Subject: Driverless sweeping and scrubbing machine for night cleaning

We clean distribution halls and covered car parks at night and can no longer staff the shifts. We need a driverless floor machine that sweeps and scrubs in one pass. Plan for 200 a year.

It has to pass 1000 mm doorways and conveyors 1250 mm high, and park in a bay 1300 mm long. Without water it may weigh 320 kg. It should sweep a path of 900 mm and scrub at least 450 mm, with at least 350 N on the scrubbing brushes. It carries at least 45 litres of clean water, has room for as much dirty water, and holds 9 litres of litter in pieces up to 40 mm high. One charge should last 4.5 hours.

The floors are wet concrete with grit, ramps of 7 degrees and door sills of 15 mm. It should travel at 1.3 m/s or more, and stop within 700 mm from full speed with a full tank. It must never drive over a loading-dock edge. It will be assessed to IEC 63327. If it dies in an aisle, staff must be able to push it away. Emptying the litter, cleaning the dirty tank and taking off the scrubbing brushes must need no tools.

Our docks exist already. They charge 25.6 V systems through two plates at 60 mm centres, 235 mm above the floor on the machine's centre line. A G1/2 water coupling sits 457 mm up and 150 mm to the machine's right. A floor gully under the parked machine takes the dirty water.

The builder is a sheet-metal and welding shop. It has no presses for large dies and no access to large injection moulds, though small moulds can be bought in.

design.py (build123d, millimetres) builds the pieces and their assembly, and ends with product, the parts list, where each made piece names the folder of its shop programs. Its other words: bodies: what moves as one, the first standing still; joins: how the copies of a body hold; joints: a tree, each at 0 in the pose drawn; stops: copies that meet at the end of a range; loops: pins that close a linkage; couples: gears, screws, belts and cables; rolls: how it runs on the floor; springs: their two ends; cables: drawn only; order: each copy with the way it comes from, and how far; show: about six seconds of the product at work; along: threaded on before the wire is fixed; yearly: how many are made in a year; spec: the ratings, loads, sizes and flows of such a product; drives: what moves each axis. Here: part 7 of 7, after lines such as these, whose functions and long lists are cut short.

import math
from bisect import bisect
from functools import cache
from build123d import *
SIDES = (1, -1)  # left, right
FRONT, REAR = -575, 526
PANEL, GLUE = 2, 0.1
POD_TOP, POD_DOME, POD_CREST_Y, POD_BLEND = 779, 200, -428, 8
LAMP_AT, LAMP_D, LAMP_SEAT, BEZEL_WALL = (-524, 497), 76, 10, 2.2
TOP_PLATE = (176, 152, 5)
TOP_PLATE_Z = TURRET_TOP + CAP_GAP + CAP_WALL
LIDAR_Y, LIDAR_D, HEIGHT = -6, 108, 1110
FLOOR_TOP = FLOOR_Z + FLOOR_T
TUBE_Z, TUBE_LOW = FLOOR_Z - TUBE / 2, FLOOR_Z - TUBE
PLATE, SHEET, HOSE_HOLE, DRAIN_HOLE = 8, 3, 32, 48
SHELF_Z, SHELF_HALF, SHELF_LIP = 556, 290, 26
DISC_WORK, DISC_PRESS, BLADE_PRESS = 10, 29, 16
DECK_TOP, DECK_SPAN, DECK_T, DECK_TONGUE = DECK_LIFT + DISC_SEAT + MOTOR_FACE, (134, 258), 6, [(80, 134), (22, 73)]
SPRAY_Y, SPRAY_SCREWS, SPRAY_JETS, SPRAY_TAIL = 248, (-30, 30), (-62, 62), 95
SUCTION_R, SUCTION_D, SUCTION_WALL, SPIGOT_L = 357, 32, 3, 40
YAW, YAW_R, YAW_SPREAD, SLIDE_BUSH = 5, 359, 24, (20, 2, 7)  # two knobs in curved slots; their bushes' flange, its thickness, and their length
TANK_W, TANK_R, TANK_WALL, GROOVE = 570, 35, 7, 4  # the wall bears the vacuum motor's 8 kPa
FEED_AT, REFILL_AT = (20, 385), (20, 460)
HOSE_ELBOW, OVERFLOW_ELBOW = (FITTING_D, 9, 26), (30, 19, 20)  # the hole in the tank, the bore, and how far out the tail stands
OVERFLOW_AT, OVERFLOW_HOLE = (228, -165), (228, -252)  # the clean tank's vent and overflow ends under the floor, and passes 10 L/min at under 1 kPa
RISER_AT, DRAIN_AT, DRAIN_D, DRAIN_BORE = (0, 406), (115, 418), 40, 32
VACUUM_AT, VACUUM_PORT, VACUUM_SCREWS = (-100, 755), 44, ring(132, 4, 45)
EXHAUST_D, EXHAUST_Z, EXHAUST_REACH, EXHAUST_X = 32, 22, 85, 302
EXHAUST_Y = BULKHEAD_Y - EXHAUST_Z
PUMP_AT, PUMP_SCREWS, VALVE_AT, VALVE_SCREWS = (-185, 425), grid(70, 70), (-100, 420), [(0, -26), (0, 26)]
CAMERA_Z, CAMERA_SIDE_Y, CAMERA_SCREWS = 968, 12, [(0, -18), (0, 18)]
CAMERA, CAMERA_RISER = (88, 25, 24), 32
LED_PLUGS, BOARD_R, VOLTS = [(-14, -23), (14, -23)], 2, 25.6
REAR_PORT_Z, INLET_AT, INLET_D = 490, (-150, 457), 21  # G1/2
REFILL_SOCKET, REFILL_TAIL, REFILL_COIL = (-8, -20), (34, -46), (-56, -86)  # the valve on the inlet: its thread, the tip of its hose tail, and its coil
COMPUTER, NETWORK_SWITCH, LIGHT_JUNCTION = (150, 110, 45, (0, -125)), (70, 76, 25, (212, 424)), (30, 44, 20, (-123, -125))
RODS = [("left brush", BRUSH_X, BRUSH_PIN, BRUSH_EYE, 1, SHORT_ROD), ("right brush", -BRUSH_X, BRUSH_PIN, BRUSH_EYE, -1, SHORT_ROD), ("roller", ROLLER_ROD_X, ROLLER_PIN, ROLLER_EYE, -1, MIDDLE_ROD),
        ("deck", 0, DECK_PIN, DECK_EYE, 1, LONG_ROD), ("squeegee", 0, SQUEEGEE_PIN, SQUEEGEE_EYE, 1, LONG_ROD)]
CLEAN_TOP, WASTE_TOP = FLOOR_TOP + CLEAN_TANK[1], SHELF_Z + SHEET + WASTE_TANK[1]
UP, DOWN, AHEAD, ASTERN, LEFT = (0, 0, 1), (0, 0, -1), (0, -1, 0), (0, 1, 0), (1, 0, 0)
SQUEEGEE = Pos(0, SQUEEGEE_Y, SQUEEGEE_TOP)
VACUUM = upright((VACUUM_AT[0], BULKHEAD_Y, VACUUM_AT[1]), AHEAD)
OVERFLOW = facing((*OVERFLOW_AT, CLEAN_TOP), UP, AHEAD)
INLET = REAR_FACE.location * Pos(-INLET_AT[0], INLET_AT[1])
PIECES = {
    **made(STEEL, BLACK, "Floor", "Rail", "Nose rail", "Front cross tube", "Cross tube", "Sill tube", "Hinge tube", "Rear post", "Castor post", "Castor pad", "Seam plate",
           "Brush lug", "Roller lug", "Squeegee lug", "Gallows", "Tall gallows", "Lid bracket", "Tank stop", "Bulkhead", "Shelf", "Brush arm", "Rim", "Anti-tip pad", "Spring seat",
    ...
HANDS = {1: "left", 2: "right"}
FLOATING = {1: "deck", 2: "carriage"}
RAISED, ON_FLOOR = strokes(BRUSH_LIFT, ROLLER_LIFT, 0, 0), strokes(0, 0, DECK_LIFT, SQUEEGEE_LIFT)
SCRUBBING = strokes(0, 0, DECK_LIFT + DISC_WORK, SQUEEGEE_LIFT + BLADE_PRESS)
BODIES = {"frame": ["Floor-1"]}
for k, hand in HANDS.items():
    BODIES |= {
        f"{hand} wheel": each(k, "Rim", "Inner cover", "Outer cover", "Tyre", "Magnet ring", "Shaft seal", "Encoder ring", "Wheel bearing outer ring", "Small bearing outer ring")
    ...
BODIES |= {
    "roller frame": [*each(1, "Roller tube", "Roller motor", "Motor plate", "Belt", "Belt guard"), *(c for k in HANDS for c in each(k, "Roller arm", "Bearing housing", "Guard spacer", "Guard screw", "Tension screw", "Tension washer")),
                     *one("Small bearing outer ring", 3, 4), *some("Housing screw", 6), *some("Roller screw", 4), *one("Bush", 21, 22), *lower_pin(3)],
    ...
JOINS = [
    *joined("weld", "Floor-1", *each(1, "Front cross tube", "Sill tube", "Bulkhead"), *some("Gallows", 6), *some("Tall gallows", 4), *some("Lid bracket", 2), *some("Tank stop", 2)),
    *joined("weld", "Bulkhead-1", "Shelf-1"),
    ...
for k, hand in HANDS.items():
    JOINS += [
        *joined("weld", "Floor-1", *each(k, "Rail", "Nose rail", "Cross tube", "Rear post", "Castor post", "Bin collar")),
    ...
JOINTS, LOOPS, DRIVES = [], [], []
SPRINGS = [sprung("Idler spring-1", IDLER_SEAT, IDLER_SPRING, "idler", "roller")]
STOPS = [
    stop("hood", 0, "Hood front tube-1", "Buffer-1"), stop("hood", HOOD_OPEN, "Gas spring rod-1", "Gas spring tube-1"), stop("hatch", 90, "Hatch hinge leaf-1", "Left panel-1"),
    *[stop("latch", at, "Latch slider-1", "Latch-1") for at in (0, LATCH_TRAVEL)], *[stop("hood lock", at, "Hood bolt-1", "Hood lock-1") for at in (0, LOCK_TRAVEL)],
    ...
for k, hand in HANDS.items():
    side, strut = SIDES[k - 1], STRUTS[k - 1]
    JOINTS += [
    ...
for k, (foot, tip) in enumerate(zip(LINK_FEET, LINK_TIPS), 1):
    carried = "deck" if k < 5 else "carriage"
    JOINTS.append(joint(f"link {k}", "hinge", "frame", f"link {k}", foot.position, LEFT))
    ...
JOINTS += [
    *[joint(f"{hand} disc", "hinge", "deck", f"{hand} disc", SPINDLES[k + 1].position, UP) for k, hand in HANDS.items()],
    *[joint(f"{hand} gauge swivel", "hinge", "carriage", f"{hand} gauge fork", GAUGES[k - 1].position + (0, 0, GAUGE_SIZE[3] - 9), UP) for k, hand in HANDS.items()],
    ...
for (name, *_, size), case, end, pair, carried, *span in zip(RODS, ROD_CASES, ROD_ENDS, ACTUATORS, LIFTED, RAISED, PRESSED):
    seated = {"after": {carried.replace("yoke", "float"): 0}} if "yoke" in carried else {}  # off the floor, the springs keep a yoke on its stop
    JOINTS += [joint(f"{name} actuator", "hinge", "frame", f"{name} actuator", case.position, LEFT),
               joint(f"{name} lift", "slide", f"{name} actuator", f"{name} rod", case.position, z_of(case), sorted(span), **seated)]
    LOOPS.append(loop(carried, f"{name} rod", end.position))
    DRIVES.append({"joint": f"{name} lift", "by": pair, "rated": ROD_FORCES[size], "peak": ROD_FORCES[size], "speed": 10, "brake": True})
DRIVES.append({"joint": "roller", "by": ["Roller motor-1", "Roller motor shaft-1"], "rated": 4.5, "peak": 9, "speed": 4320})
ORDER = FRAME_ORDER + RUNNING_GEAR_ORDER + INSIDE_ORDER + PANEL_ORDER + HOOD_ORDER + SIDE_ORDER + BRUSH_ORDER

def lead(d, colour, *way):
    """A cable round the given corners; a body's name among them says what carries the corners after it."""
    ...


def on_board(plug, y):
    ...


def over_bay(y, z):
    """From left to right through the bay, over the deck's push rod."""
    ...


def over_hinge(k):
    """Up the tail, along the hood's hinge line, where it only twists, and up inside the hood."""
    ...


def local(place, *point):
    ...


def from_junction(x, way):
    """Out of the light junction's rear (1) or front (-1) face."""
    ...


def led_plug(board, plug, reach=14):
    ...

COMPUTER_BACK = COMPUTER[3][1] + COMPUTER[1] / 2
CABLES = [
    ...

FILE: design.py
    lead(5, "white", *on_board("lights", 140)[::-1], *over_bay(140, 522), (-286, 150, 522), *over_hinge(3), (60, 100, 846), (-123, 0, 830), (-123, -78, 800), *from_junction(0, 1)[::-1]),
    lead(4, "grey", *on_board("host", 128)[::-1], (-60, 128, 540), (-293, 158, 540), *over_hinge(4), (50, 100, 846), (44, 10, 790), (44, 0, 750), (44, COMPUTER_BACK, 750)),
    lead(3, "white", "hood", *from_junction(9, 1), (-100, -70, 815), (-66, 26, 845), *led_plug(2, 0, 22)[::-1]),
    lead(3, "white", "hood", *led_plug(0, 0), (-56, -58, 877), *led_plug(2, 1)[::-1]),
    lead(3, "white", "hood", *led_plug(1, 0), (56, -58, 877), *led_plug(0, 1)[::-1]),
    lead(4, "white", "hood", (0, LAMP_AT[0] + 44, LAMP_AT[1]), (0, -455, LAMP_AT[1]), (-20, -455, 640), (-110, -390, 700), (-117, -280, 741), from_junction(6, -1)[0]),
    lead(3, "white", "hood", (-60, FRONT + 6, 388), (-60, -545, 388), (-70, -505, 560), (-80, -455, 645), (-120, -390, 700), (-129, -280, 741), from_junction(-6, -1)[0]),
    lead(6, "blue", "hood", (0, LIDAR_Y, TOP_PLATE_Z + TOP_PLATE[2]), (0, LIDAR_Y, 776), (0, COMPUTER_BACK, 766)),
    lead(4, "black", "hood", (30, -52, CAMERA_Z - CAMERA[1] / 2), (30, -52, 762), (30, COMPUTER_BACK, 762)),
    *[lead(4, "black", "hood", (s * 80, -20, CAMERA_Z - CAMERA[1] / 2), (s * 80, -20, 860), (s * 50, -28, 820), (s * 50, -28, 762), (s * 50, COMPUTER_BACK, 762)) for s in SIDES],
    lead(3, "black", "hood", (0, POD_CREST_Y, POD_TOP - 26), (0, POD_CREST_Y, 715), (0, -280, 752), (0, COMPUTER_BACK - COMPUTER[1], 752)),
]
# Each end of a hose has a worm-drive clip, which is not drawn
HOSES = [
    # Dirty water: a wire-sprung stretch hose, 300 long at rest and 600 drawn out; the lowered squeegee asks for 440
    lead(38, "grey", "squeegee", local(SQUEEGEE, 0, SUCTION_R, SPIGOT_L), local(SQUEEGEE, 0, SUCTION_R, SPIGOT_L + 35), "frame", (0, RISER_AT[1], 325), (*RISER_AT, SHELF_Z + SHEET - 35)),
    # The vacuum motor's wet exhaust leaves under the floor
    lead(EXHAUST_D, "grey", local(VACUUM, EXHAUST_REACH, 0, EXHAUST_Z), (40, EXHAUST_Y, VACUUM_AT[1]), (140, EXHAUST_Y, 744), (EXHAUST_X, EXHAUST_Y, 744), (EXHAUST_X, EXHAUST_Y, TUBE_LOW)),
    # Clean water: pick-up, feed to pump and valve, and on to the jets with a loop for the deck's travel
    lead(9, "white", (10 - TANK_W / 2, *FEED_AT), (-240, *FEED_AT), (-215, FEED_AT[0], FLOOR_TOP + TANK_WALL + 8)),
    lead(14, "white", (-311, FEED_AT[0] + 30, FEED_AT[1]), (-311, 200, FEED_AT[1]), (-314, PUMP_AT[1], 377), (PUMP_AT[0] - 84, PUMP_AT[1], 377)),
    lead(14, "white", (PUMP_AT[0] - 45, PUMP_AT[1], FLOOR_TOP + 88), (PUMP_AT[0] - 45, PUMP_AT[1], 485), (*VALVE_AT, 485), (*VALVE_AT, FLOOR_TOP + 62)),
    lead(12, "white", (*VALVE_AT, FLOOR_TOP - 22), (-104, VALVE_AT[1], 240), (-195, 390, 235), (-190, 295, 275), "deck", (-SPRAY_TAIL, SPRAY_Y + 4, 275), (-SPRAY_TAIL, SPRAY_Y, DECK_TOP + 32)),
    # Refill, overflow and drain
    lead(14, "blue", local(INLET, REFILL_TAIL[0], 0, REFILL_TAIL[1]), (-311, REAR + PANEL + REFILL_TAIL[1], INLET_AT[1]), (-311, REFILL_AT[0] + 30, REFILL_AT[1])),
    lead(25, "blue", local(OVERFLOW, 30, 0, OVERFLOW_ELBOW[2]), (*OVERFLOW_HOLE, CLEAN_TOP + OVERFLOW_ELBOW[2]), (*OVERFLOW_HOLE, TUBE_LOW)),
    lead(38, "black", (*DRAIN_AT, SHELF_Z + SHEET - 100), (*DRAIN_AT, 260)),
]


def sweep(turns, scrub=0):
    """Both side brushes turn inward, the roller throws forward, and the discs turn against each other."""
    return {"left brush": -360 * turns, "right brush": 360 * turns, "roller": -2520 * turns, "left disc": -360 * scrub, "right disc": 360 * scrub}


def lifts(runs):
    return {f"{rod[0]} lift": run for rod, run in zip(RODS, runs)}


def floats(*travels):
    return {f"{name} float": travel for name, travel in zip(FLOATING.values(), travels)}


product = {
    "name": "Autonomous floor sweeper-scrubber",
    "yearly": 200,
    "pieces": PIECES,
    "bodies": BODIES,
    "joins": JOINS,
    "joints": JOINTS,
    "loops": LOOPS,
    "couples": [{"follows": "roller rotor", "drive": "roller", "between": ["Motor pulley-1", "Roller pulley-1"], "belt": "Belt-1"}],
    "stops": STOPS,
    "springs": SPRINGS,
    "rolls": {"along": AHEAD, "wheels": [[f"{hand} {wheel}", f"{tyre}-{k}"] for wheel, tyre in (("wheel", "Tyre"), ("castor wheel", "Castor wheel"), ("anti-tip wheel", "Anti-tip wheel")) for k, hand in HANDS.items()]},
    "drives": DRIVES,
    "cables": CABLES + HOSES,
    "order": ORDER,
    "show": [{"light": True, "seconds": 0.4},
             {"move": {"roll": 350, **sweep(2)}, "seconds": 1.5, "steady": True},
             {"move": {"roll": 500, **sweep(3, 1), **lifts(ON_FLOOR), **floats(0, 0)}, "seconds": 1.2, "steady": True},
             {"move": {"roll": 580, **sweep(3.4, 1.8), **lifts(SCRUBBING), **floats(DISC_WORK, BLADE_PRESS)}, "seconds": 0.4, "steady": True},
             {"move": {"roll": 950, **sweep(5, 5), "squeegee yaw": YAW}, "seconds": 1.5, "steady": True},
             {"move": {"roll": 1050, "squeegee yaw": 0, **lifts(RAISED), **floats(0, 0)}, "seconds": 1.1}],
    "spec": {"size": [None, None, HEIGHT], "grams": 285000, "volts": VOLTS, "run_hours": 4.5},
}
